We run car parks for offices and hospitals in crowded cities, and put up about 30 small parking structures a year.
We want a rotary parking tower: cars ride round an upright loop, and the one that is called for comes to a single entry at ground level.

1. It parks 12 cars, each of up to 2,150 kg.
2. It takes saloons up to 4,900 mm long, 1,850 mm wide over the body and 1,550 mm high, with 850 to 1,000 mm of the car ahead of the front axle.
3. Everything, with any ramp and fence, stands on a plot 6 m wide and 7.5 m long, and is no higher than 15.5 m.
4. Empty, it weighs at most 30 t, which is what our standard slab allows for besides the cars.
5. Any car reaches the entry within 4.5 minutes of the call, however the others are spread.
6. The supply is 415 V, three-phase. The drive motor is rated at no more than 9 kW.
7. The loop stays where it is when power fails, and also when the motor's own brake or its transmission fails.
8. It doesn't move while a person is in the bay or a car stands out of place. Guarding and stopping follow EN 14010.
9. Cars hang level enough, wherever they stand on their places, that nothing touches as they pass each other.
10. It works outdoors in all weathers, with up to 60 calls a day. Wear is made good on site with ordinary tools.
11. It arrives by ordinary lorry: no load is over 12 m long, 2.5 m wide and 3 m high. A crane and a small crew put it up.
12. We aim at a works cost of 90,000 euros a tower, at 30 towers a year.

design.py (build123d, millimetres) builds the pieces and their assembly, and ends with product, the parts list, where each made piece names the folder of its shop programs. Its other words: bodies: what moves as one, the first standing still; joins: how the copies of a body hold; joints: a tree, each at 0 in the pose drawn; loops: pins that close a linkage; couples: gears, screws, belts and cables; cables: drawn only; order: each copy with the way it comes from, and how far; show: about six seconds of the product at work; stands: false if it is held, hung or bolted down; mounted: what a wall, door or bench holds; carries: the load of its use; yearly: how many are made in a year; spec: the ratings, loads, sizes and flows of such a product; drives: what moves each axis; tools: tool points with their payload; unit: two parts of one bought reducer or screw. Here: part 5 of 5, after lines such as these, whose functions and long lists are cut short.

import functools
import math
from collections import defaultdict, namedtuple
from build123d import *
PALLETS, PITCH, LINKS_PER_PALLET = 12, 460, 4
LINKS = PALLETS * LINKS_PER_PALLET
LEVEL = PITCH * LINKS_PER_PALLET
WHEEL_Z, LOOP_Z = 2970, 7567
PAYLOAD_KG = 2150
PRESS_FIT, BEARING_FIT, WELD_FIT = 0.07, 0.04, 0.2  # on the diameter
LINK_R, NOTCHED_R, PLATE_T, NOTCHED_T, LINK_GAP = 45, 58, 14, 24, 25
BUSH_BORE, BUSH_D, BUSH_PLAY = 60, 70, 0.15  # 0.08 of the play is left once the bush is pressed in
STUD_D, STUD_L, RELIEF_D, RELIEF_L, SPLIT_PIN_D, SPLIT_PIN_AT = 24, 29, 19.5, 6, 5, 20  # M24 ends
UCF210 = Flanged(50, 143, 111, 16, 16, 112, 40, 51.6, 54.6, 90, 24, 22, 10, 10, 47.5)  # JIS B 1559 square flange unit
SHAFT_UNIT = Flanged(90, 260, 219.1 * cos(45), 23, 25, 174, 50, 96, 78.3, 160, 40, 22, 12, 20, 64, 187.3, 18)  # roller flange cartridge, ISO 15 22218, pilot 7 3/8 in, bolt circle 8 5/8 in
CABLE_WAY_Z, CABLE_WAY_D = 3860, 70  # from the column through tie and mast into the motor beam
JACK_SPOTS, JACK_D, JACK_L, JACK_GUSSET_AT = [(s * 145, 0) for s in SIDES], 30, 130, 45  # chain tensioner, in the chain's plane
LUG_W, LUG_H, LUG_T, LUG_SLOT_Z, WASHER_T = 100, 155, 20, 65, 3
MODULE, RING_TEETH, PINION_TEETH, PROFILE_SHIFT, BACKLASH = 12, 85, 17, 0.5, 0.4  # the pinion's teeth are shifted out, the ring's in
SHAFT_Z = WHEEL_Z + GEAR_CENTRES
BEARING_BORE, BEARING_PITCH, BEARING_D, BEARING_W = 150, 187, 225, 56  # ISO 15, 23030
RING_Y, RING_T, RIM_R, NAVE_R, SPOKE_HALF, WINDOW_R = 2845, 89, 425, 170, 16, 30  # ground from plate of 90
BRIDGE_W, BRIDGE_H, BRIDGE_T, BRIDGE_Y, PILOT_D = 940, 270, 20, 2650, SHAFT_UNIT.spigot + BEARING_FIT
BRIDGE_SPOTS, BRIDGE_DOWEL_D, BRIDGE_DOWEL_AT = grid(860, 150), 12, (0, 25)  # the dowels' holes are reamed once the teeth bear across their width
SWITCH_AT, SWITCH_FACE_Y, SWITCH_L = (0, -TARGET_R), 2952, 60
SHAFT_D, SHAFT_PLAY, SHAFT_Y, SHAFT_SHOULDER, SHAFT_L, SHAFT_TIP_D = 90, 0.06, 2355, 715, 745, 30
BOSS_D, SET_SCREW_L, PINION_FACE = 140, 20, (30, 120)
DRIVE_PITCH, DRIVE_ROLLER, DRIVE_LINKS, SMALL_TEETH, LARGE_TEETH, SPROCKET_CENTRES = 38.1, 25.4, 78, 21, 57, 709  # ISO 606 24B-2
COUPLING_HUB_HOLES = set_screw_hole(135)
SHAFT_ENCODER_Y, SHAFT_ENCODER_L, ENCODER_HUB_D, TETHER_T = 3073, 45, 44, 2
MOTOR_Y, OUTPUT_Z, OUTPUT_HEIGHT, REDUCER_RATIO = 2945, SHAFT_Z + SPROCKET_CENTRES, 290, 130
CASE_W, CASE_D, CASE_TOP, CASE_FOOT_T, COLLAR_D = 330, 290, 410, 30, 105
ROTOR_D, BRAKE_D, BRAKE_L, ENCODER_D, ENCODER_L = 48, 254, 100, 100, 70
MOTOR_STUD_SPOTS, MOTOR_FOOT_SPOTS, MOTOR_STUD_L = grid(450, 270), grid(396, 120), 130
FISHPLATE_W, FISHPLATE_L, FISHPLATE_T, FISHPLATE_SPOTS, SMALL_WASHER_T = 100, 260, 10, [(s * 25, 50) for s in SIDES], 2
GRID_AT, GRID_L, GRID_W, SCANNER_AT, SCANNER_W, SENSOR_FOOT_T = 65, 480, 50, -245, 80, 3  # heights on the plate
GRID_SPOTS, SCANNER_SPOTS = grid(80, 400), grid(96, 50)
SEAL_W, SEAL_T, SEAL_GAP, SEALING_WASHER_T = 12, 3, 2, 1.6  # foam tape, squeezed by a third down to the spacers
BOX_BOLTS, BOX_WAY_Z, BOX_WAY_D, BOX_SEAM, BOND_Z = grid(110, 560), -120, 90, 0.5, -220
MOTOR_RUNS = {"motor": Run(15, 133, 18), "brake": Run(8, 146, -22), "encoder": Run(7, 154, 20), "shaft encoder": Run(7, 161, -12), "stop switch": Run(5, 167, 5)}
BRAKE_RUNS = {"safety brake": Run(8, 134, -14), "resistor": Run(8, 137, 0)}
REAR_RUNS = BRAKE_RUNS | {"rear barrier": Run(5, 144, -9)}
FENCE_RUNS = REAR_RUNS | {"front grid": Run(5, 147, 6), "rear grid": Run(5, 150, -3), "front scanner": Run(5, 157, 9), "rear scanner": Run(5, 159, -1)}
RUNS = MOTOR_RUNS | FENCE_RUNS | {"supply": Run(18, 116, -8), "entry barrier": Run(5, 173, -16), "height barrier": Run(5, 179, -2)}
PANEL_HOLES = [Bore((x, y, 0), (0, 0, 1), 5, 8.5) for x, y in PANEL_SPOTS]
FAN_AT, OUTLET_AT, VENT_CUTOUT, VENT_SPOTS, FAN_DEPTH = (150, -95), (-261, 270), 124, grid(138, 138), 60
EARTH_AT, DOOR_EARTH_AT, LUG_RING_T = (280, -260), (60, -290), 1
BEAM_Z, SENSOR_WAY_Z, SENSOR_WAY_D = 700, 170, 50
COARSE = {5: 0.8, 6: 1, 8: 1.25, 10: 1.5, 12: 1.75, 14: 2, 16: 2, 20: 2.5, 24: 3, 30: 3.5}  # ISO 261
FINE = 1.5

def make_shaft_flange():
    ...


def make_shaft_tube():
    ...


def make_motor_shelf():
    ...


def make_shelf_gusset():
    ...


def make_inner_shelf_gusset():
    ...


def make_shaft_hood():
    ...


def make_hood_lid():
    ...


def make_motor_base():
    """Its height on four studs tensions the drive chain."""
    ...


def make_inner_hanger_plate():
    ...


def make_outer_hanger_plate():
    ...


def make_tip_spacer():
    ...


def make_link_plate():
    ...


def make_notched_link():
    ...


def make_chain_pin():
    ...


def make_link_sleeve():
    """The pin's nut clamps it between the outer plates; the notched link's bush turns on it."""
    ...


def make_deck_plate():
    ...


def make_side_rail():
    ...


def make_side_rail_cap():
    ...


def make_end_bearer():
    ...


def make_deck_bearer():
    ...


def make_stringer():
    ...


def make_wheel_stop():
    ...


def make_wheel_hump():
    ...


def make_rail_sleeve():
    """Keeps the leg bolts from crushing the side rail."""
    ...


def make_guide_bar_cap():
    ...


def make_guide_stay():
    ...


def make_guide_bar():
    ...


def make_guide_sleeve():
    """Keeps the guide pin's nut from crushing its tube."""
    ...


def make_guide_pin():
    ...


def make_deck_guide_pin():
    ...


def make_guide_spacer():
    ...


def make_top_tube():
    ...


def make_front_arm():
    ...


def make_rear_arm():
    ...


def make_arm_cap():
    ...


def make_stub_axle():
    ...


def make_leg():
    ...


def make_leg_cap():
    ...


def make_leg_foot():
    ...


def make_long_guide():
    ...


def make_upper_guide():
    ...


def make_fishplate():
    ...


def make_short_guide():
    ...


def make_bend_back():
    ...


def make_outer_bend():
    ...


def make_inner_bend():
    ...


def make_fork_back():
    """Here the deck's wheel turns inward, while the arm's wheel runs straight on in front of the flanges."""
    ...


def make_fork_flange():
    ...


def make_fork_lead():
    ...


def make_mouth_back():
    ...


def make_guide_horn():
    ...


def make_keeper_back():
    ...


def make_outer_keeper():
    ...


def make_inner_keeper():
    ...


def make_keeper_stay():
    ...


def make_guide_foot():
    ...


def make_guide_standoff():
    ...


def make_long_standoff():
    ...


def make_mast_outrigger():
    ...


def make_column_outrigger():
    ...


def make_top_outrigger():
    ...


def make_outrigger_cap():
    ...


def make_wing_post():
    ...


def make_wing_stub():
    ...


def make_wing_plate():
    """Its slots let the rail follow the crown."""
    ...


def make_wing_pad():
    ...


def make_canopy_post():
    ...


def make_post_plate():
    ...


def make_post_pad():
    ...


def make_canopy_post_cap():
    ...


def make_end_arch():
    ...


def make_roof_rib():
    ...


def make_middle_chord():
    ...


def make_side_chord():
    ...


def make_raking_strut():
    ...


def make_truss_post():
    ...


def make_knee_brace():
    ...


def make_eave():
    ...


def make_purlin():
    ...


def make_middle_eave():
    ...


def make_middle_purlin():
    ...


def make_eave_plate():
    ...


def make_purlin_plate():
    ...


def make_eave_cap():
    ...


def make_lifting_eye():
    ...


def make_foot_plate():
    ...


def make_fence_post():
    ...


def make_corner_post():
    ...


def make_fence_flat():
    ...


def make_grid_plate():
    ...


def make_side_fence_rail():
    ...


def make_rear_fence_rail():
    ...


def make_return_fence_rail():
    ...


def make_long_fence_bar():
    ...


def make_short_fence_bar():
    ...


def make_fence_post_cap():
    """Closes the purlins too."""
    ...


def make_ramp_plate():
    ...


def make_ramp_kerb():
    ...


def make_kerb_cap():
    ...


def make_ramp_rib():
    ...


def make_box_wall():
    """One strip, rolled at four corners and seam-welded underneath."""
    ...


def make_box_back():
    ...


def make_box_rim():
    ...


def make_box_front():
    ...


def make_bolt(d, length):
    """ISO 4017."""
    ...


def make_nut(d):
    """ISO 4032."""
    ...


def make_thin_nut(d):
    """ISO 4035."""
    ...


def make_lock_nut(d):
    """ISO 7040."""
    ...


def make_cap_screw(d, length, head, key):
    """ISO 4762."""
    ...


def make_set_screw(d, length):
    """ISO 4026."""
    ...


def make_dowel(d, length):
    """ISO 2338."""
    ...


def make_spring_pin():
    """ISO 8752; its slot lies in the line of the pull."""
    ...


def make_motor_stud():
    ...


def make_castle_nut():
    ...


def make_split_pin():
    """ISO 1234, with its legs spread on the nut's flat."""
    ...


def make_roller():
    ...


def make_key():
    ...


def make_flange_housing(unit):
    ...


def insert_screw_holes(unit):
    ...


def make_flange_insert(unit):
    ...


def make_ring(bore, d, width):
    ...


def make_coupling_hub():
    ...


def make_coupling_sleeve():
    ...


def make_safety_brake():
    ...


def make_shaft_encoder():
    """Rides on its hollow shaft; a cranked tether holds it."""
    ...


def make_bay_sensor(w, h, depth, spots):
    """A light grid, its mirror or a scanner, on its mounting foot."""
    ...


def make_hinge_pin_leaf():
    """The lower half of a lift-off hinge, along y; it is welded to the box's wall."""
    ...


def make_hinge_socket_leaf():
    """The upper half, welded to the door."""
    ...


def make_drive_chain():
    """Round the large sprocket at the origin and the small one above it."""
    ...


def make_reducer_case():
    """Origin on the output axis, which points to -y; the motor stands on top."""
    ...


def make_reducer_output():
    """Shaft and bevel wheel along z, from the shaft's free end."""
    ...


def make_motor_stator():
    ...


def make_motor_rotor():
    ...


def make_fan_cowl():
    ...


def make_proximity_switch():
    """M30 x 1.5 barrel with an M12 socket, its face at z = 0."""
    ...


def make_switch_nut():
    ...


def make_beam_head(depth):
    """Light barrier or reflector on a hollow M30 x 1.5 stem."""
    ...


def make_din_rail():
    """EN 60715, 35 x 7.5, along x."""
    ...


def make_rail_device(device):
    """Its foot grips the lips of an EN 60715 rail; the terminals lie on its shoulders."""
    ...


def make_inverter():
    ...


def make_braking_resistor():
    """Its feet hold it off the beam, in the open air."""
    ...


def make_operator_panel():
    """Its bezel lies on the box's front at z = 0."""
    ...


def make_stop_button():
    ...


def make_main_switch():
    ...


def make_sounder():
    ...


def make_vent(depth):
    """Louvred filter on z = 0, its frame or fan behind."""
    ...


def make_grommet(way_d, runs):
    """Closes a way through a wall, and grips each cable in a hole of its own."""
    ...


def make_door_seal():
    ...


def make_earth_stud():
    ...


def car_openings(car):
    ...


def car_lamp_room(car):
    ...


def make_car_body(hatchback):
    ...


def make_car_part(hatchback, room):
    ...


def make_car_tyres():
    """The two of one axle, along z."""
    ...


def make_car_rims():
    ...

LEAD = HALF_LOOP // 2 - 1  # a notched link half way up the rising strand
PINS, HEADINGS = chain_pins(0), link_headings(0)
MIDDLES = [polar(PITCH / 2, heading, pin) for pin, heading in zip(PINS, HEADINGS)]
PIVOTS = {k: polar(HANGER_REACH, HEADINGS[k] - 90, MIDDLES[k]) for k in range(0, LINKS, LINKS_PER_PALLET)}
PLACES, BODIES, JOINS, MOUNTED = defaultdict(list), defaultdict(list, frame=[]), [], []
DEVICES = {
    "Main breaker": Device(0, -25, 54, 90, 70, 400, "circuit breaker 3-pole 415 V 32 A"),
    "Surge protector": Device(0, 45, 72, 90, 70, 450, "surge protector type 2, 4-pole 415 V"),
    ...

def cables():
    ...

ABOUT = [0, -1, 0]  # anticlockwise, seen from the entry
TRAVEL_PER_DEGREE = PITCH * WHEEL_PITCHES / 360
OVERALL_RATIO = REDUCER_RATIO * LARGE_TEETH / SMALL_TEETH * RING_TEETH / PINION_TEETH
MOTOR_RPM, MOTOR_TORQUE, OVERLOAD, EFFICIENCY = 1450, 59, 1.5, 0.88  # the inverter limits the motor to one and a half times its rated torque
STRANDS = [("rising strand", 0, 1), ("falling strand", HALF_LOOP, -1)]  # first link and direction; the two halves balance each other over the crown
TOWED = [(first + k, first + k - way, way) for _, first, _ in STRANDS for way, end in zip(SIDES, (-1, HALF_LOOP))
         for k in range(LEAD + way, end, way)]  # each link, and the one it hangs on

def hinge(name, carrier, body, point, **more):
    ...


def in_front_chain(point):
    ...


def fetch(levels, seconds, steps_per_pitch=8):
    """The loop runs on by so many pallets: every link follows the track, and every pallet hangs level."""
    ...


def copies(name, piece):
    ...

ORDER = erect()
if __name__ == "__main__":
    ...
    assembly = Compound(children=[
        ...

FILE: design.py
        *copies("Shaft flange", make_shaft_flange()),  # Shaft flange
        *copies("Shaft tube", make_shaft_tube()),  # Shaft tube
        *copies("Motor shelf", make_motor_shelf()),  # Motor shelf
        *copies("Shelf gusset", make_shelf_gusset()),  # Shelf gusset
        *copies("Inner shelf gusset", make_inner_shelf_gusset()),  # Inner shelf gusset
        *copies("Shaft hood", make_shaft_hood()),  # Shaft hood
        *copies("Hood lid", make_hood_lid()),  # Hood lid
        *copies("Motor base", make_motor_base()),  # Motor base
        *copies("Inner hanger plate", make_inner_hanger_plate()),  # Inner hanger plate
        *copies("Outer hanger plate", make_outer_hanger_plate()),  # Outer hanger plate
        *copies("Tip spacer", make_tip_spacer()),  # Tip spacer
        *copies("Link plate", make_link_plate()),  # Link plate
        *copies("Notched link", make_notched_link()),  # Notched link
        *copies("Chain pin", make_chain_pin()),  # Chain pin
        *copies("Link sleeve", make_link_sleeve()),  # Link sleeve
        *copies("Deck plate", make_deck_plate()),  # Deck plate
        *copies("Side rail", make_side_rail()),  # Side rail
        *copies("Side rail cap", make_side_rail_cap()),  # Side rail cap
        *copies("End bearer", make_end_bearer()),  # End bearer
        *copies("Deck bearer", make_deck_bearer()),  # Deck bearer
        *copies("Stringer", make_stringer()),  # Stringer
        *copies("Wheel stop", make_wheel_stop()),  # Wheel stop
        *copies("Wheel hump", make_wheel_hump()),  # Wheel hump
        *copies("Rail sleeve", make_rail_sleeve()),  # Rail sleeve
        *copies("Guide bar cap", make_guide_bar_cap()),  # Guide bar cap
        *copies("Guide stay", make_guide_stay()),  # Guide stay
        *copies("Guide bar", make_guide_bar()),  # Guide bar
        *copies("Guide sleeve", make_guide_sleeve()),  # Guide sleeve
        *copies("Guide pin", make_guide_pin()),  # Guide pin
        *copies("Deck guide pin", make_deck_guide_pin()),  # Deck guide pin
        *copies("Guide spacer", make_guide_spacer()),  # Guide spacer
        *copies("Top tube", make_top_tube()),  # Top tube
        *copies("Front arm", make_front_arm()),  # Front arm
        *copies("Green front arm", make_front_arm()),  # Green front arm
        *copies("Rear arm", make_rear_arm()),  # Rear arm
        *copies("Arm cap", make_arm_cap()),  # Arm cap
        *copies("Stub axle", make_stub_axle()),  # Stub axle
        *copies("Leg", make_leg()),  # Leg
        *copies("Green leg", make_leg()),  # Green leg
        *copies("Leg cap", make_leg_cap()),  # Leg cap
        *copies("Leg foot", make_leg_foot()),  # Leg foot
        *copies("Long guide", make_long_guide()),  # Long guide
        *copies("Upper guide", make_upper_guide()),  # Upper guide
        *copies("Fishplate", make_fishplate()),  # Fishplate
        *copies("Short guide", make_short_guide()),  # Short guide
        *copies("Bend back", make_bend_back()),  # Bend back
        *copies("Outer bend", make_outer_bend()),  # Outer bend
        *copies("Inner bend", make_inner_bend()),  # Inner bend
        *copies("Fork back", make_fork_back()),  # Fork back
        *copies("Fork flange", make_fork_flange()),  # Fork flange
        *copies("Fork lead", make_fork_lead()),  # Fork lead
        *copies("Mouth back", make_mouth_back()),  # Mouth back
        *copies("Guide horn", make_guide_horn()),  # Guide horn
        *copies("Keeper back", make_keeper_back()),  # Keeper back
        *copies("Outer keeper", make_outer_keeper()),  # Outer keeper
        *copies("Inner keeper", make_inner_keeper()),  # Inner keeper
        *copies("Keeper stay", make_keeper_stay()),  # Keeper stay
        *copies("Guide foot", make_guide_foot()),  # Guide foot
        *copies("Guide standoff", make_guide_standoff()),  # Guide standoff
        *copies("Long standoff", make_long_standoff()),  # Long standoff
        *copies("Mast outrigger", make_mast_outrigger()),  # Mast outrigger
        *copies("Column outrigger", make_column_outrigger()),  # Column outrigger
        *copies("Top outrigger", make_top_outrigger()),  # Top outrigger
        *copies("Outrigger cap", make_outrigger_cap()),  # Outrigger cap
        *copies("Wing post", make_wing_post()),  # Wing post
        *copies("Wing stub", make_wing_stub()),  # Wing stub
        *copies("Wing plate", make_wing_plate()),  # Wing plate
        *copies("Wing pad", make_wing_pad()),  # Wing pad
        *copies("Canopy post", make_canopy_post()),  # Canopy post
        *copies("Post plate", make_post_plate()),  # Post plate
        *copies("Post pad", make_post_pad()),  # Post pad
        *copies("Canopy post cap", make_canopy_post_cap()),  # Canopy post cap
        *copies("End arch", make_end_arch()),  # End arch
        *copies("Roof rib", make_roof_rib()),  # Roof rib
        *copies("Middle chord", make_middle_chord()),  # Middle chord
        *copies("Side chord", make_side_chord()),  # Side chord
        *copies("Raking strut", make_raking_strut()),  # Raking strut
        *copies("Truss post", make_truss_post()),  # Truss post
        *copies("Knee brace", make_knee_brace()),  # Knee brace
        *copies("Eave", make_eave()),  # Eave
        *copies("Purlin", make_purlin()),  # Purlin
        *copies("Middle eave", make_middle_eave()),  # Middle eave
        *copies("Middle purlin", make_middle_purlin()),  # Middle purlin
        *copies("Eave plate", make_eave_plate()),  # Eave plate
        *copies("Purlin plate", make_purlin_plate()),  # Purlin plate
        *copies("Eave cap", make_eave_cap()),  # Eave cap
        *copies("Lifting eye", make_lifting_eye()),  # Lifting eye
        *copies("Foot plate", make_foot_plate()),  # Foot plate
        *copies("Fence post", make_fence_post()),  # Fence post
        *copies("Corner post", make_corner_post()),  # Corner post
        *copies("Fence flat", make_fence_flat()),  # Fence flat
        *copies("Grid plate", make_grid_plate()),  # Grid plate
        *copies("Side fence rail", make_side_fence_rail()),  # Side fence rail
        *copies("Rear fence rail", make_rear_fence_rail()),  # Rear fence rail
        *copies("Return fence rail", make_return_fence_rail()),  # Return fence rail
        *copies("Long fence bar", make_long_fence_bar()),  # Long fence bar
        *copies("Short fence bar", make_short_fence_bar()),  # Short fence bar
        *copies("Fence post cap", make_fence_post_cap()),  # Fence post cap
        *copies("Ramp plate", make_ramp_plate()),  # Ramp plate
        *copies("Ramp kerb", make_ramp_kerb()),  # Ramp kerb
        *copies("Kerb cap", make_kerb_cap()),  # Kerb cap
        *copies("Ramp rib", make_ramp_rib()),  # Ramp rib
        *copies("Box wall", make_box_wall()),  # Box wall
        *copies("Box back", make_box_back()),  # Box back
        *copies("Box rim", make_box_rim()),  # Box rim
        *copies("Box front", make_box_front()),  # Box front
        *copies("Bolt M8x12", make_bolt(8, 12)),  # Bolt M8x12
        *copies("Bolt M10x20", make_bolt(10, 20)),  # Bolt M10x20
        *copies("Bolt M10x30", make_bolt(10, 30)),  # Bolt M10x30
        *copies("Bolt M10x70", make_bolt(10, 70)),  # Bolt M10x70
        *copies("Bolt M14x70", make_bolt(14, 70)),  # Bolt M14x70
        *copies("Bolt M14x80", make_bolt(14, 80)),  # Bolt M14x80
        *copies("Bolt M16x35", make_bolt(16, 35)),  # Bolt M16x35
        *copies("Bolt M16x55", make_bolt(16, 55)),  # Bolt M16x55
        *copies("Bolt M16x70", make_bolt(16, 70)),  # Bolt M16x70
        *copies("Bolt M16x100", make_bolt(16, 100)),  # Bolt M16x100
        *copies("Bolt M16x110", make_bolt(16, 110)),  # Bolt M16x110
        *copies("Bolt M20x45", make_bolt(20, 45)),  # Bolt M20x45
        *copies("Bolt M20x55", make_bolt(20, 55)),  # Bolt M20x55
        *copies("Bolt M20x70", make_bolt(20, 70)),  # Bolt M20x70
        *copies("Bolt M30x130", make_bolt(JACK_D, JACK_L)),  # Bolt M30x130
        *copies("Dowel 12x40", make_dowel(BRIDGE_DOWEL_D, 2 * BRIDGE_T)),  # Dowel 12x40
        *copies("Spring pin", make_spring_pin()),  # Spring pin
        *copies("Lock nut M16", make_lock_nut(16)),  # Lock nut M16
        *copies("Lock nut M24", make_lock_nut(24)),  # Lock nut M24
        *copies("Nut M5", make_nut(5)),  # Nut M5
        *copies("Nut M10", make_nut(10)),  # Nut M10
        *copies("Nut M20", make_nut(20)),  # Nut M20
        *copies("Nut M24", make_nut(24)),  # Nut M24
        *copies("Thin nut M30", make_thin_nut(JACK_D)),  # Thin nut M30
        *copies("Screw M5x8", make_cap_screw(5, 8, 8.5, 4)),  # Screw M5x8
        *copies("Screw M5x12", make_cap_screw(5, 12, 8.5, 4)),  # Screw M5x12
        *copies("Screw M5x6", make_cap_screw(5, 6, 8.5, 4)),  # Screw M5x6
        *copies("Earth screw", make_cap_screw(5, 6, 8.5, 4)),  # Earth screw
        *copies("Frame earth screw", make_cap_screw(5, 10, 8.5, 4)),  # Frame earth screw
        *copies("Earth lug", make_ring(5.3, 10, LUG_RING_T)),  # Earth lug
        *copies("Washer M10", make_ring(10.5, 20, SMALL_WASHER_T)),  # Washer M10
        *copies("Washer M16", make_ring(17, 30, WASHER_T)),  # Washer M16
        *copies("Washer M20", make_ring(21, 37, WASHER_T)),  # Washer M20
        *copies("Sealing washer", make_ring(6.4, 12, SEALING_WASHER_T)),  # Sealing washer
        *copies("Door spacer", make_ring(6.4, 12, SEAL_GAP)),  # Door spacer
        *copies("Box grommet", make_grommet(BOX_WAY_D, RUNS.values())),  # Box grommet
        *copies("Beam grommet", make_grommet(CABLE_WAY_D, MOTOR_RUNS.values())),  # Beam grommet
        *copies("Brake grommet", make_grommet(CABLE_WAY_D, BRAKE_RUNS.values())),  # Brake grommet
        *copies("Sensor grommet", make_grommet(SENSOR_WAY_D, FENCE_RUNS.values())),  # Sensor grommet
        *copies("Rear grommet", make_grommet(SENSOR_WAY_D, REAR_RUNS.values())),  # Rear grommet
        *copies("Screw M6x12", make_cap_screw(6, 12, 10, 5)),  # Screw M6x12
        *copies("Link bush", make_ring(BUSH_BORE, BUSH_D + PRESS_FIT, NOTCHED_T)),  # Link bush
        *copies("Pallet bearing housing", make_flange_housing(UCF210)),  # Pallet bearing housing
        *copies("Pallet bearing insert", make_flange_insert(UCF210)),  # Pallet bearing insert
        *copies("Shaft bearing housing", make_flange_housing(SHAFT_UNIT)),  # Shaft bearing housing
        *copies("Shaft bearing insert", make_flange_insert(SHAFT_UNIT)),  # Shaft bearing insert
        *copies("Wheel bearing outer ring", make_ring(BEARING_PITCH + 0.1, BEARING_D, BEARING_W)),  # Wheel bearing outer ring
        *copies("Wheel bearing inner ring", make_ring(BEARING_BORE, BEARING_PITCH, BEARING_W)),  # Wheel bearing inner ring
        *copies("Motor brake", make_ring(ROTOR_D + 0.2, BRAKE_D, BRAKE_L)),  # Motor brake
        *copies("Motor encoder", make_ring(ROTOR_D + 0.2, ENCODER_D, ENCODER_L)),  # Motor encoder
        *copies("Shaft encoder", make_shaft_encoder()),  # Shaft encoder
        *copies("Encoder hub", make_ring(SHAFT_TIP_D, ENCODER_HUB_D, SHAFT_Y + SHAFT_L - SHAFT_ENCODER_Y)),  # Encoder hub
        *copies("Safety brake", make_safety_brake()),  # Safety brake
        *copies("Coupling hub", make_coupling_hub()),  # Coupling hub
        *copies("Coupling sleeve", make_coupling_sleeve()),  # Coupling sleeve
        *copies("Light barrier", make_beam_head(70)),  # Light barrier
        *copies("Reflector", make_beam_head(60)),  # Reflector
        *copies("Light grid", make_bay_sensor(GRID_W, GRID_L, 56, GRID_SPOTS)),  # Light grid
        *copies("Grid mirror", make_bay_sensor(GRID_W, GRID_L, 50, GRID_SPOTS)),  # Grid mirror
        *copies("Scanner", make_bay_sensor(SCANNER_W, SCANNER_W, 110, SCANNER_SPOTS)),  # Scanner
        *copies("Set screw M10", make_set_screw(10, 10)),  # Set screw M10
        *copies("Set screw M12", make_set_screw(12, SET_SCREW_L)),  # Set screw M12
        *copies("Motor stud", make_motor_stud()),  # Motor stud
        *copies("Castle nut", make_castle_nut()),  # Castle nut
        *copies("Split pin", make_split_pin()),  # Split pin
        *copies("Key", make_key()),  # Key
        *copies("Drive chain", make_drive_chain()),  # Drive chain
        *copies("Reducer case", make_reducer_case()),  # Reducer case
        *copies("Reducer output", make_reducer_output()),  # Reducer output
        *copies("Motor stator", make_motor_stator()),  # Motor stator
        *copies("Motor rotor", make_motor_rotor()),  # Motor rotor
        *copies("Fan cowl", make_fan_cowl()),  # Fan cowl
        *copies("Proximity switch", make_proximity_switch()),  # Proximity switch
        *copies("DIN rail", make_din_rail()),  # DIN rail
        *copies("Inverter", make_inverter()),  # Inverter
        *copies("Braking resistor", make_braking_resistor()),  # Braking resistor
        *copies("Roller", make_roller()),  # Roller
        *copies("Switch nut", make_switch_nut()),  # Switch nut
        *copies("Earth stud", make_earth_stud()),  # Earth stud
        *copies("Door seal", make_door_seal()),  # Door seal
        *copies("Hinge pin leaf", make_hinge_pin_leaf()),  # Hinge pin leaf
        *copies("Hinge socket leaf", make_hinge_socket_leaf()),  # Hinge socket leaf
        *copies("Operator panel", make_operator_panel()),  # Operator panel
        *copies("Stop button", make_stop_button()),  # Stop button

        *copies("Main switch", make_main_switch()),  # Main switch
        *copies("Sounder", make_sounder()),  # Sounder
        *copies("Main breaker", make_rail_device(DEVICES["Main breaker"])),  # Main breaker
        *copies("Surge protector", make_rail_device(DEVICES["Surge protector"])),  # Surge protector
        *copies("Motor contactor", make_rail_device(DEVICES["Motor contactor"])),  # Motor contactor
        *copies("Brake contactor", make_rail_device(DEVICES["Brake contactor"])),  # Brake contactor
        *copies("Second brake contactor", make_rail_device(DEVICES["Second brake contactor"])),  # Second brake contactor
        *copies("Power supply", make_rail_device(DEVICES["Power supply"])),  # Power supply
        *copies("PLC", make_rail_device(DEVICES["PLC"])),  # PLC
        *copies("Safety relay", make_rail_device(DEVICES["Safety relay"])),  # Safety relay
        *copies("Control breaker", make_rail_device(DEVICES["Control breaker"])),  # Control breaker
        *copies("Terminal block", make_rail_device(DEVICES["Terminal block"])),  # Terminal block
        *copies("Filter fan", make_vent(FAN_DEPTH)),  # Filter fan
        *copies("Outlet filter", make_vent(12)),  # Outlet filter
        *copies("Hatchback", make_car_body(True)),  # Hatchback
        *copies("White saloon", make_car_body(False)),  # White saloon
        *copies("Grey saloon", make_car_body(False)),  # Grey saloon
        *copies("Charcoal saloon", make_car_body(False)),  # Charcoal saloon
        *copies("Black saloon", make_car_body(False)),  # Black saloon
        *copies("Red saloon", make_car_body(False)),  # Red saloon
        *copies("Saloon glazing", make_car_part(False, car_openings)),  # Saloon glazing
        *copies("Saloon lamps", make_car_part(False, car_lamp_room)),  # Saloon lamps
        *copies("Hatchback glazing", make_car_part(True, car_openings)),  # Hatchback glazing
        *copies("Hatchback lamps", make_car_part(True, car_lamp_room)),  # Hatchback lamps
        *copies("Car tyres", make_car_tyres()),  # Car tyres
        *copies("Car rims", make_car_rims()),  # Car rims
    ])

S355, S235, DC01, ALLOY, WEAR = "structural steel S355", "mild steel S235", "steel DC01", "alloy steel 42CrMo4", "wear steel 450 HB"  # 42CrMo4 is bought quenched and tempered
STAINLESS = "stainless steel 420"
GREY, DARK, GREEN, OILED = "#606163 paint", "#48494a paint", "#93cf3e paint", "steel"
GEAR_MOTOR = "helical-bevel gearbox 130:1 with brake motor 9 kW 415 V 1450 rpm IP55, brake 100 N m with hand release, thermistors and encoder"
GEAR_COUPLING = "half gear coupling, 17 kN m, long hub bored 90 with two keyways"
SHAFT_BEARING = "piloted flange bearing unit with a sealed spherical roller bearing 22218, bore 90, static rating 375 kN"
SHAFT_ENCODER = "absolute multi-turn safety encoder 24 V IP67 with tether, M12 plug and hollow shaft 30 with clamp ring"


def made(material, finish, *names):
    return {name: {"folder": name.lower().removeprefix("green ").replace(" ", "_"), "material": material, "finish": finish} for name in names}


def bought(name, grams, finish="zinc steel", material="steel", **more):
    return {"bought": name, "finish": finish, "material": material, "grams": grams, **more}


def thread(male, d, pitch, z0, z1):
    return [{"male": male, "d": d, "pitch": pitch, "from": [0, 0, z0], "to": [0, 0, z1]}]


def tapped(holes):
    return [{"male": False, "d": h.d, "pitch": COARSE[h.d], "from": list(h.at), "to": list(Vector(h.at) + h.depth * Vector(h.along))} for h in holes]


def car_piece(kilograms, finish, material="steel"):
    return bought("passenger car", 1000 * kilograms, finish, material, prop=True)


product = {
    "name": "Rotary car parking tower, 12 cars",
    "yearly": 30,
    "pieces": {
        **made(S355, GREY, "Base plate", "Column", "Control column", "Column cap", "Tie", "Tie plate", "Tie pad", "Shoulder brace", "Lower mast leg", "Upper mast leg",
               "Mast cap", "Sill", "Rung", "Motor beam", "Head beam", "Head beam cap", "Diagonal", "Lower diagonal", "Top diagonal", "Spacer pad", "Bracing bar",
               "Outer rail", "Inner rail", "Track bracket", "Turn bracket", "Crown guard", "Crown stay", "Crown rib", "Crown boss", "Crown rib cap", "Crown foot",
               "Jack pad", "Jack gusset", "Jack sole", "Crown lug", "Housing plate", "Upright rib", "Middle rib", "Side rib", "Carrier flange", "Carrier axle", "Axle cap",
               "Wheel hub", "Bridge post", "Bearing bridge", "Shaft flange", "Shaft tube", "Motor shelf", "Shelf gusset", "Inner shelf gusset",
               "Guide sleeve", "Top tube", "Front arm", "Rear arm", "Arm cap", "Stub axle", "Leg", "Leg cap", "Long guide", "Short guide", "Bend back", "Outer bend",
               "Inner bend", "Fork back", "Fork flange", "Fork lead", "Guide foot", "Guide standoff", "Mast outrigger", "Column outrigger", "Top outrigger",
               "Outrigger cap", "Wing post", "Wing stub", "Wing plate", "Wing pad", "Canopy post", "Post plate", "Post pad", "Canopy post cap", "Lifting eye",
               "Entry column", "Brake beam", "Foot bracket", "Rail tongue", "Caliper seat", "Shaft hood", "Hood lid", "Upper guide", "Fishplate", "Mouth back",
               "Guide horn", "Keeper back", "Outer keeper", "Inner keeper", "Keeper stay", "Long standoff"),
        **made(S355, DARK, "Sign plate", "Notice plate"),
        **made(S355, OILED, "Bearing spacer", "Brake disc", "Guide spacer"),
        **made(S355, GREEN, "Spacer beam", "Spacer plate", "Bracing lug", "Motor base", "Tip spacer", "Deck plate", "Side rail", "Side rail cap", "End bearer",
               "Deck bearer", "Stringer", "Wheel stop", "Rail sleeve", "Guide bar cap", "Guide stay", "Guide bar", "Green front arm", "Green leg", "Leg foot",
               "Wheel hump", "Ramp plate", "Ramp kerb", "Kerb cap", "Ramp rib"),
        **made(WEAR, DARK, "Outer turn", "Inner turn", "Turn plate", "Turn clip", "Guard clip", "Crown plate"),
        **made(ALLOY, OILED, "Ring gear", "Pull block", "Pinion", "Pinion shaft", "Shaft hub", "Motor hub", "Chain pin", "Guide pin", "Deck guide pin"),
        **made(STAINLESS, "stainless steel", "Link sleeve"),
        **made(WEAR, OILED, "Large sprocket", "Small sprocket"),
        **made(ALLOY, GREEN, "Inner hanger plate", "Outer hanger plate", "Link plate", "Notched link"),
        **made(S235, GREY, "End arch", "Roof rib", "Middle chord", "Side chord", "Raking strut", "Truss post", "Knee brace", "Eave", "Purlin", "Eave cap", "Foot plate",
               "Fence post", "Side fence rail", "Rear fence rail", "Return fence rail", "Long fence bar", "Short fence bar", "Fence post cap",
               "Middle eave", "Middle purlin", "Eave plate", "Purlin plate", "Corner post", "Fence flat", "Grid plate"),
        **made(DC01, GREEN, "Box wall", "Box front"),
        **made(S235, GREEN, "Box back", "Box rim"),
        **{f"Bolt {size}": {"bought": f"ISO4017 {size}"} for size in ("M8x12", "M10x20", "M10x30", "M10x70", "M14x70", "M14x80", "M16x35", "M16x55", "M16x70", "M16x100", "M16x110",
                                                                      "M20x45", "M20x55", "M20x70")},
        **{f"Nut {size}": {"bought": f"ISO4032 {size}"} for size in ("M5", "M10", "M20", "M24")},
        **{f"Lock nut {size}": {"bought": f"ISO7040 {size}"} for size in ("M16", "M24")},
        **{f"Screw {size}": {"bought": f"ISO4762 {size}"} for size in ("M5x6", "M5x8", "M5x12", "M6x12")},
        **{f"Washer {size}": {"bought": f"ISO7089 {size}"} for size in ("M10", "M16", "M20")},
        "Bolt M30x130": bought("hexagon head screw ISO 4017 M30 x 130, class 8.8", 880, threads=thread(True, JACK_D, COARSE[JACK_D], 0, -JACK_L)),
        "Thin nut M30": bought("thin hexagon nut ISO 4035 M30", 140, threads=thread(False, JACK_D, COARSE[JACK_D], 0, JACK_D / 2)),
        "Dowel 12x40": {"bought": "ISO2338 12x40"},
        "Spring pin": bought("heavy-duty slotted spring pin ISO 8752 25x60, 219 kN in single shear", 140, "blackened steel", "spring steel"),
        "Sealing washer": {"bought": "NYLON M6"},
        "Earth screw": {"bought": "ISO4762 M5x6"},
        "Frame earth screw": {"bought": "ISO4762 M5x10"},
        "Earth stud": {"bought": "STUD M5x10"},
        "Earth lug": bought("toothed ring terminal M5", 0.5, "nickel", "copper"),
        "Set screw M10": {"bought": "ISO4026 M10x10"},
        "Set screw M12": {"bought": f"ISO4026 M12x{SET_SCREW_L}"},
        "Motor stud": {"bought": f"ROD M24x{MOTOR_STUD_L}"},
        "Castle nut": bought("flanged castle nut M24", 170, threads=thread(False, STUD_D, COARSE[STUD_D], 0, 17)),
        "Split pin": bought("split pin ISO 1234 5x45", 8, set=True),
        "Key": bought("parallel key DIN 6885 A 25x14x160", 425, OILED),
        "Roller": bought("yoke track roller bearing NUTR4090, sealed", 1130, OILED),
        "Link bush": bought("self-lubricating bush 60 x 70 x 24, high-tensile bronze with graphite plugs, 100 MPa", 190, "bronze", "bronze"),
        "Pallet bearing housing": bought("flange bearing unit UCF210, sealed", 1700, GREEN, "cast iron"),
        "Pallet bearing insert": bought("flange bearing unit UCF210, sealed", 800, OILED, threads=tapped(insert_screw_holes(UCF210))),
        "Shaft bearing housing": bought(SHAFT_BEARING, 7200, GREY, "cast iron"),
        "Shaft bearing insert": bought(SHAFT_BEARING, 5600, OILED, threads=tapped(insert_screw_holes(SHAFT_UNIT))),
        "Wheel bearing outer ring": bought("spherical roller bearing 23030, sealed", 4500, OILED),
        "Wheel bearing inner ring": bought("spherical roller bearing 23030, sealed", 3400, OILED),
        "Drive chain": bought(f"duplex roller chain ISO 606 24B-2, {DRIVE_LINKS} links, breaking load 360 kN", 41000, "blackened steel"),
        "Reducer case": bought(GEAR_MOTOR, 190000, GREEN, "cast iron"),
        "Reducer output": bought(GEAR_MOTOR, 45000, OILED),
        "Motor stator": bought(GEAR_MOTOR, 55000, GREEN, "cast iron"),
        "Motor rotor": bought(GEAR_MOTOR, 30000, OILED),
        "Motor brake": bought(GEAR_MOTOR, 21000, "blackened steel"),
        "Motor encoder": bought(GEAR_MOTOR, 800, "black plastic", "aluminium"),
        "Fan cowl": bought(GEAR_MOTOR, 4000, GREEN),
        "Coupling hub": bought(GEAR_COUPLING, 13000, OILED, threads=tapped(COUPLING_HUB_HOLES)),
        "Coupling sleeve": bought(GEAR_COUPLING, 7500, OILED),
        "Safety brake": bought("spring-applied disc brake caliper, 80 kN, with its own release pump 415 V 400 W IP55", 130000, GREY),
        "Shaft encoder": bought(SHAFT_ENCODER, 600, "black plastic", "aluminium"),
        "Encoder hub": bought(SHAFT_ENCODER, 170, OILED),
        "Proximity switch": bought("inductive proximity switch M30 24 V with M12 plug, range 10 mm", 130, "nickel", "brass", threads=thread(True, 30, FINE, 0, SWITCH_L)),
        "Switch nut": bought("thin lock nut M30 x 1.5", 17, "nickel", "brass", threads=thread(False, 30, FINE, 0, 5)),
        "Light barrier": bought("safety light barrier type 4, 24 V, sender and receiver in one, two tested outputs, M12 plug", 300, GREEN, "ABS", threads=thread(True, 30, FINE, 0, -16)),
        "Reflector": bought("deflecting mirror in a holder", 200, "dark grey plastic", "ABS", threads=thread(True, 30, FINE, 0, -16)),
        "Light grid": bought("safety light grid type 4, 24 V 5 W IP67, sender and receiver in one, M12 plug", 1300, DARK, "aluminium"),
        "Grid mirror": bought("deflecting mirror column", 1000, DARK, "aluminium"),
        "Scanner": bought("outdoor safety laser scanner 24 V 7 W IP65, field 5.5 m, M12 plug", 900, DARK, "aluminium"),
        "DIN rail": bought("DIN rail EN 60715 35 x 7.5", 110),
        **{name: bought(f"{device.name}, with rail clip", device.grams, "light grey plastic", "PC V0") for name, device in DEVICES.items()},
        "Inverter": bought("inverter 15 kW 415 V 32 A with cooling fan, fuses, brake chopper, encoder input and safe torque off", 6900, "dark grey plastic", "aluminium"),
        "Braking resistor": bought("steel-grid braking resistor 32 ohm 6.5 kW in a rain guard on feet, with thermal switch", 16000),
        "Hinge pin leaf": bought("weld-on lift-off hinge 80, the half with the pin", 85, GREEN),
        "Hinge socket leaf": bought("weld-on lift-off hinge 80, the half with the socket", 45, GREEN),
        **{f"{place} grommet": bought(f"membrane cable grommet {d}", grams, "black rubber", "rubber EPDM")
           for place, d, grams in (("Box", BOX_WAY_D, 100), ("Beam", CABLE_WAY_D, 65), ("Brake", CABLE_WAY_D, 65), ("Sensor", SENSOR_WAY_D, 35), ("Rear", SENSOR_WAY_D, 35))},
        "Door seal": bought("self-adhesive EPDM foam sealing tape 12 x 3", 15, "black rubber", "foam"),
        "Door spacer": bought("spacer washer 6.4 x 12 x 2", 1),
        "Filter fan": bought("cabinet filter fan 24 V 5 W IP54, 70 m3/h", 450, "light grey plastic", "ABS"),
        "Outlet filter": bought("cabinet outlet filter IP54", 160, "light grey plastic", "ABS"),
        "Operator panel": bought("operator panel 24 V with keypad and card reader", 1800, "#93cf3e plastic", "PC V0", threads=tapped(PANEL_HOLES)),
        "Stop button": bought("emergency stop button 22 mm, two contacts, with panel clip", 90, "red plastic", "PC V0"),
        "Main switch": bought("main switch 3-pole 415 V 40 A, with panel clip", 250, "dark grey plastic", "PC V0"),
        "Sounder": bought("sounder with flashing light 24 V 2 W, with panel clip", 110, "orange plastic", "PC"),
        **{name: car_piece(1300, f"{colour} paint") for name, colour in (("Hatchback", "#c4c7c6"), ("White saloon", "#e4e3e6"), ("Grey saloon", "#8b8c92"), ("Charcoal saloon", "#5f6064"), ("Black saloon", "#26282a"), ("Red saloon", "#7d4252"))},
        **{f"{kind} glazing": car_piece(50, "#23282b paint", "glass") for kind in ("Saloon", "Hatchback")},
        **{f"{kind} lamps": car_piece(3, "#b3262c plastic", "acrylic") for kind in ("Saloon", "Hatchback")},
        "Car tyres": car_piece(40, "black rubber", "rubber"),
        "Car rims": car_piece(20, "aluminium", "aluminium"),
    },
    "bodies": dict(BODIES),
    "joins": JOINS,  # welds are MAG fillet and butt welds; bolts are class 8.8, and those in tapped holes have thread-locker, which isn't listed
    "joints": [
        hinge("drive wheel", "frame", "front wheel", (0, -RING_Y, WHEEL_Z)),
        hinge("main shaft", "frame", "main shaft", (0, -BRIDGE_Y, SHAFT_Z)),
        hinge("rear wheel", "frame", "rear wheel", (0, RING_Y, WHEEL_Z)),
        hinge("reducer output", "frame", "reducer output", (0, -MOTOR_Y, OUTPUT_Z)),
        hinge("rotor", "frame", "rotor", (0, -MOTOR_Y, OUTPUT_Z + CASE_TOP), axis=[0, 0, 1]),
        *({"name": name, "type": "slide", "on": "frame", "moves": f"link {first + LEAD}", "at": in_front_chain(MIDDLES[first + LEAD]), "axis": [0, 0, up], "range": [-2 * LEVEL, 2 * LEVEL]}
          for name, first, up in STRANDS),
        *(hinge(f"chain pin {k}", f"link {carrier}", f"link {k}", in_front_chain(PINS[k if way > 0 else carrier]), range=[-50, 50], limp=True) for k, carrier, way in TOWED),
        *(hinge(f"pivot {k // LINKS_PER_PALLET + 1}", f"link {k}", f"pallet {k // LINKS_PER_PALLET + 1}", in_front_chain(pivot), range=[-360, 360], limp=True)
          for k, pivot in PIVOTS.items()),
    ],
    # pins 0 and 24 are like all the others, and close the chain
    "loops": [{"between": [f"link {(first - 1) % LINKS}", f"link {first}"], "at": in_front_chain(PINS[first]), "axis": ABOUT} for _, first, _ in STRANDS],
    "couples": [
        {"follows": "main shaft", "drive": "drive wheel", "ratio": -RING_TEETH / PINION_TEETH, "between": ["Pinion-2", "Ring gear-2"]},
        {"follows": "rear wheel", "drive": "main shaft", "ratio": -PINION_TEETH / RING_TEETH, "between": ["Ring gear-1", "Pinion-1"]},
        {"follows": "reducer output", "drive": "main shaft", "between": ["Small sprocket-1", "Large sprocket-1"], "belt": "Drive chain-1"},
        {"follows": "rotor", "drive": "reducer output", "ratio": REDUCER_RATIO, "between": ["Motor rotor-1", "Reducer output-1"], "unit": True},
        {"follows": "rising strand", "drive": "drive wheel", "ratio": TRAVEL_PER_DEGREE, "between": ["Notched link-45", "Pull block-8"]},
        {"follows": "falling strand", "drive": "drive wheel", "ratio": TRAVEL_PER_DEGREE, "between": ["Notched link-46", "Pull block-7"]},
    ],
    # Six full-weight cars on one side ask 78 kN m on average and 87 at most; the motor's brake holds 176, and the safety brake alone 120.
    # The speed is that at 50 Hz, 3 m/min; under 63 kN m the inverter runs on to 72 Hz and 4.4 m/min.
    "drives": [{"joint": "drive wheel", "by": ["Motor stator-1", "Motor rotor-1"], "rated": round(MOTOR_TORQUE * OVERALL_RATIO * EFFICIENCY, -3),
                "peak": round(OVERLOAD * MOTOR_TORQUE * OVERALL_RATIO * EFFICIENCY, -3), "speed": round(6 * MOTOR_RPM / OVERALL_RATIO, 1), "brake": True}],
    "tools": [{"on": f"Deck plate-{k + 1}", "at": list(place.position), "payload_kg": PAYLOAD_KG} for k, place in enumerate(PLACES["Deck plate"])],
    # 415 V, three phases, 32 A, five wires from the slab: terminal block, main switch, main breaker, surge protector.
    #   Earth goes to the box, its door and the column, each on a screw of its own, on 10 mm2 to the surge protector and the inverter, and from there to the motor in its cable.
    #   Motor contactor, inverter (32 A, 48 A peak), motor (17 A, 25 A peak) on 4 x 6 mm2 with a thermistor pair; the inverter's chopper feeds the braking resistor.
    #   Control breaker (6 A), two brake contactors in series, then the motor's brake (0.4 A) and the safety brake (1.2 A), each on 3 x 1.5 mm2; springs close both at every stop.
    #   Each brake contactor has its own output of the safety relay, which reads its mirror contact back; the inverter's brake relay lies in series with one coil.
    # 24 V, 5 A, from the power supply behind the control breaker: PLC, safety relay, guards, operator panel, sounder and filter fan.
    #   The motor's encoder goes to the inverter, the stop switch to a PLC input.
    #   The main shaft's absolute encoder goes to the safety relay, which tells the PLC where each pallet is, and trips on overspeed or when shaft and motor disagree.
    #   The three light barriers, both light grids and both scanners go to the safety relay. All must be clear for a start; those that the pallets cut are muted during the run.
    #   A trip takes the inverter's torque off and drops both brake contactors; the stop button drops the motor contactor too.
    "cables": cables(),
    "order": ORDER,
    "show": fetch(levels=2, seconds=8),
    "carries": [{"on": [f"Deck plate-{k + 1}"], "newtons": round(9.81 * PAYLOAD_KG)} for k in range(PALLETS)],
    "stands": False,
    "mounted": MOUNTED,  # on the builder's anchors in the slab, which are left out with their nuts
    "spec": {"grams": 23_500_000, "volts": 415, "watts": 9000},
}
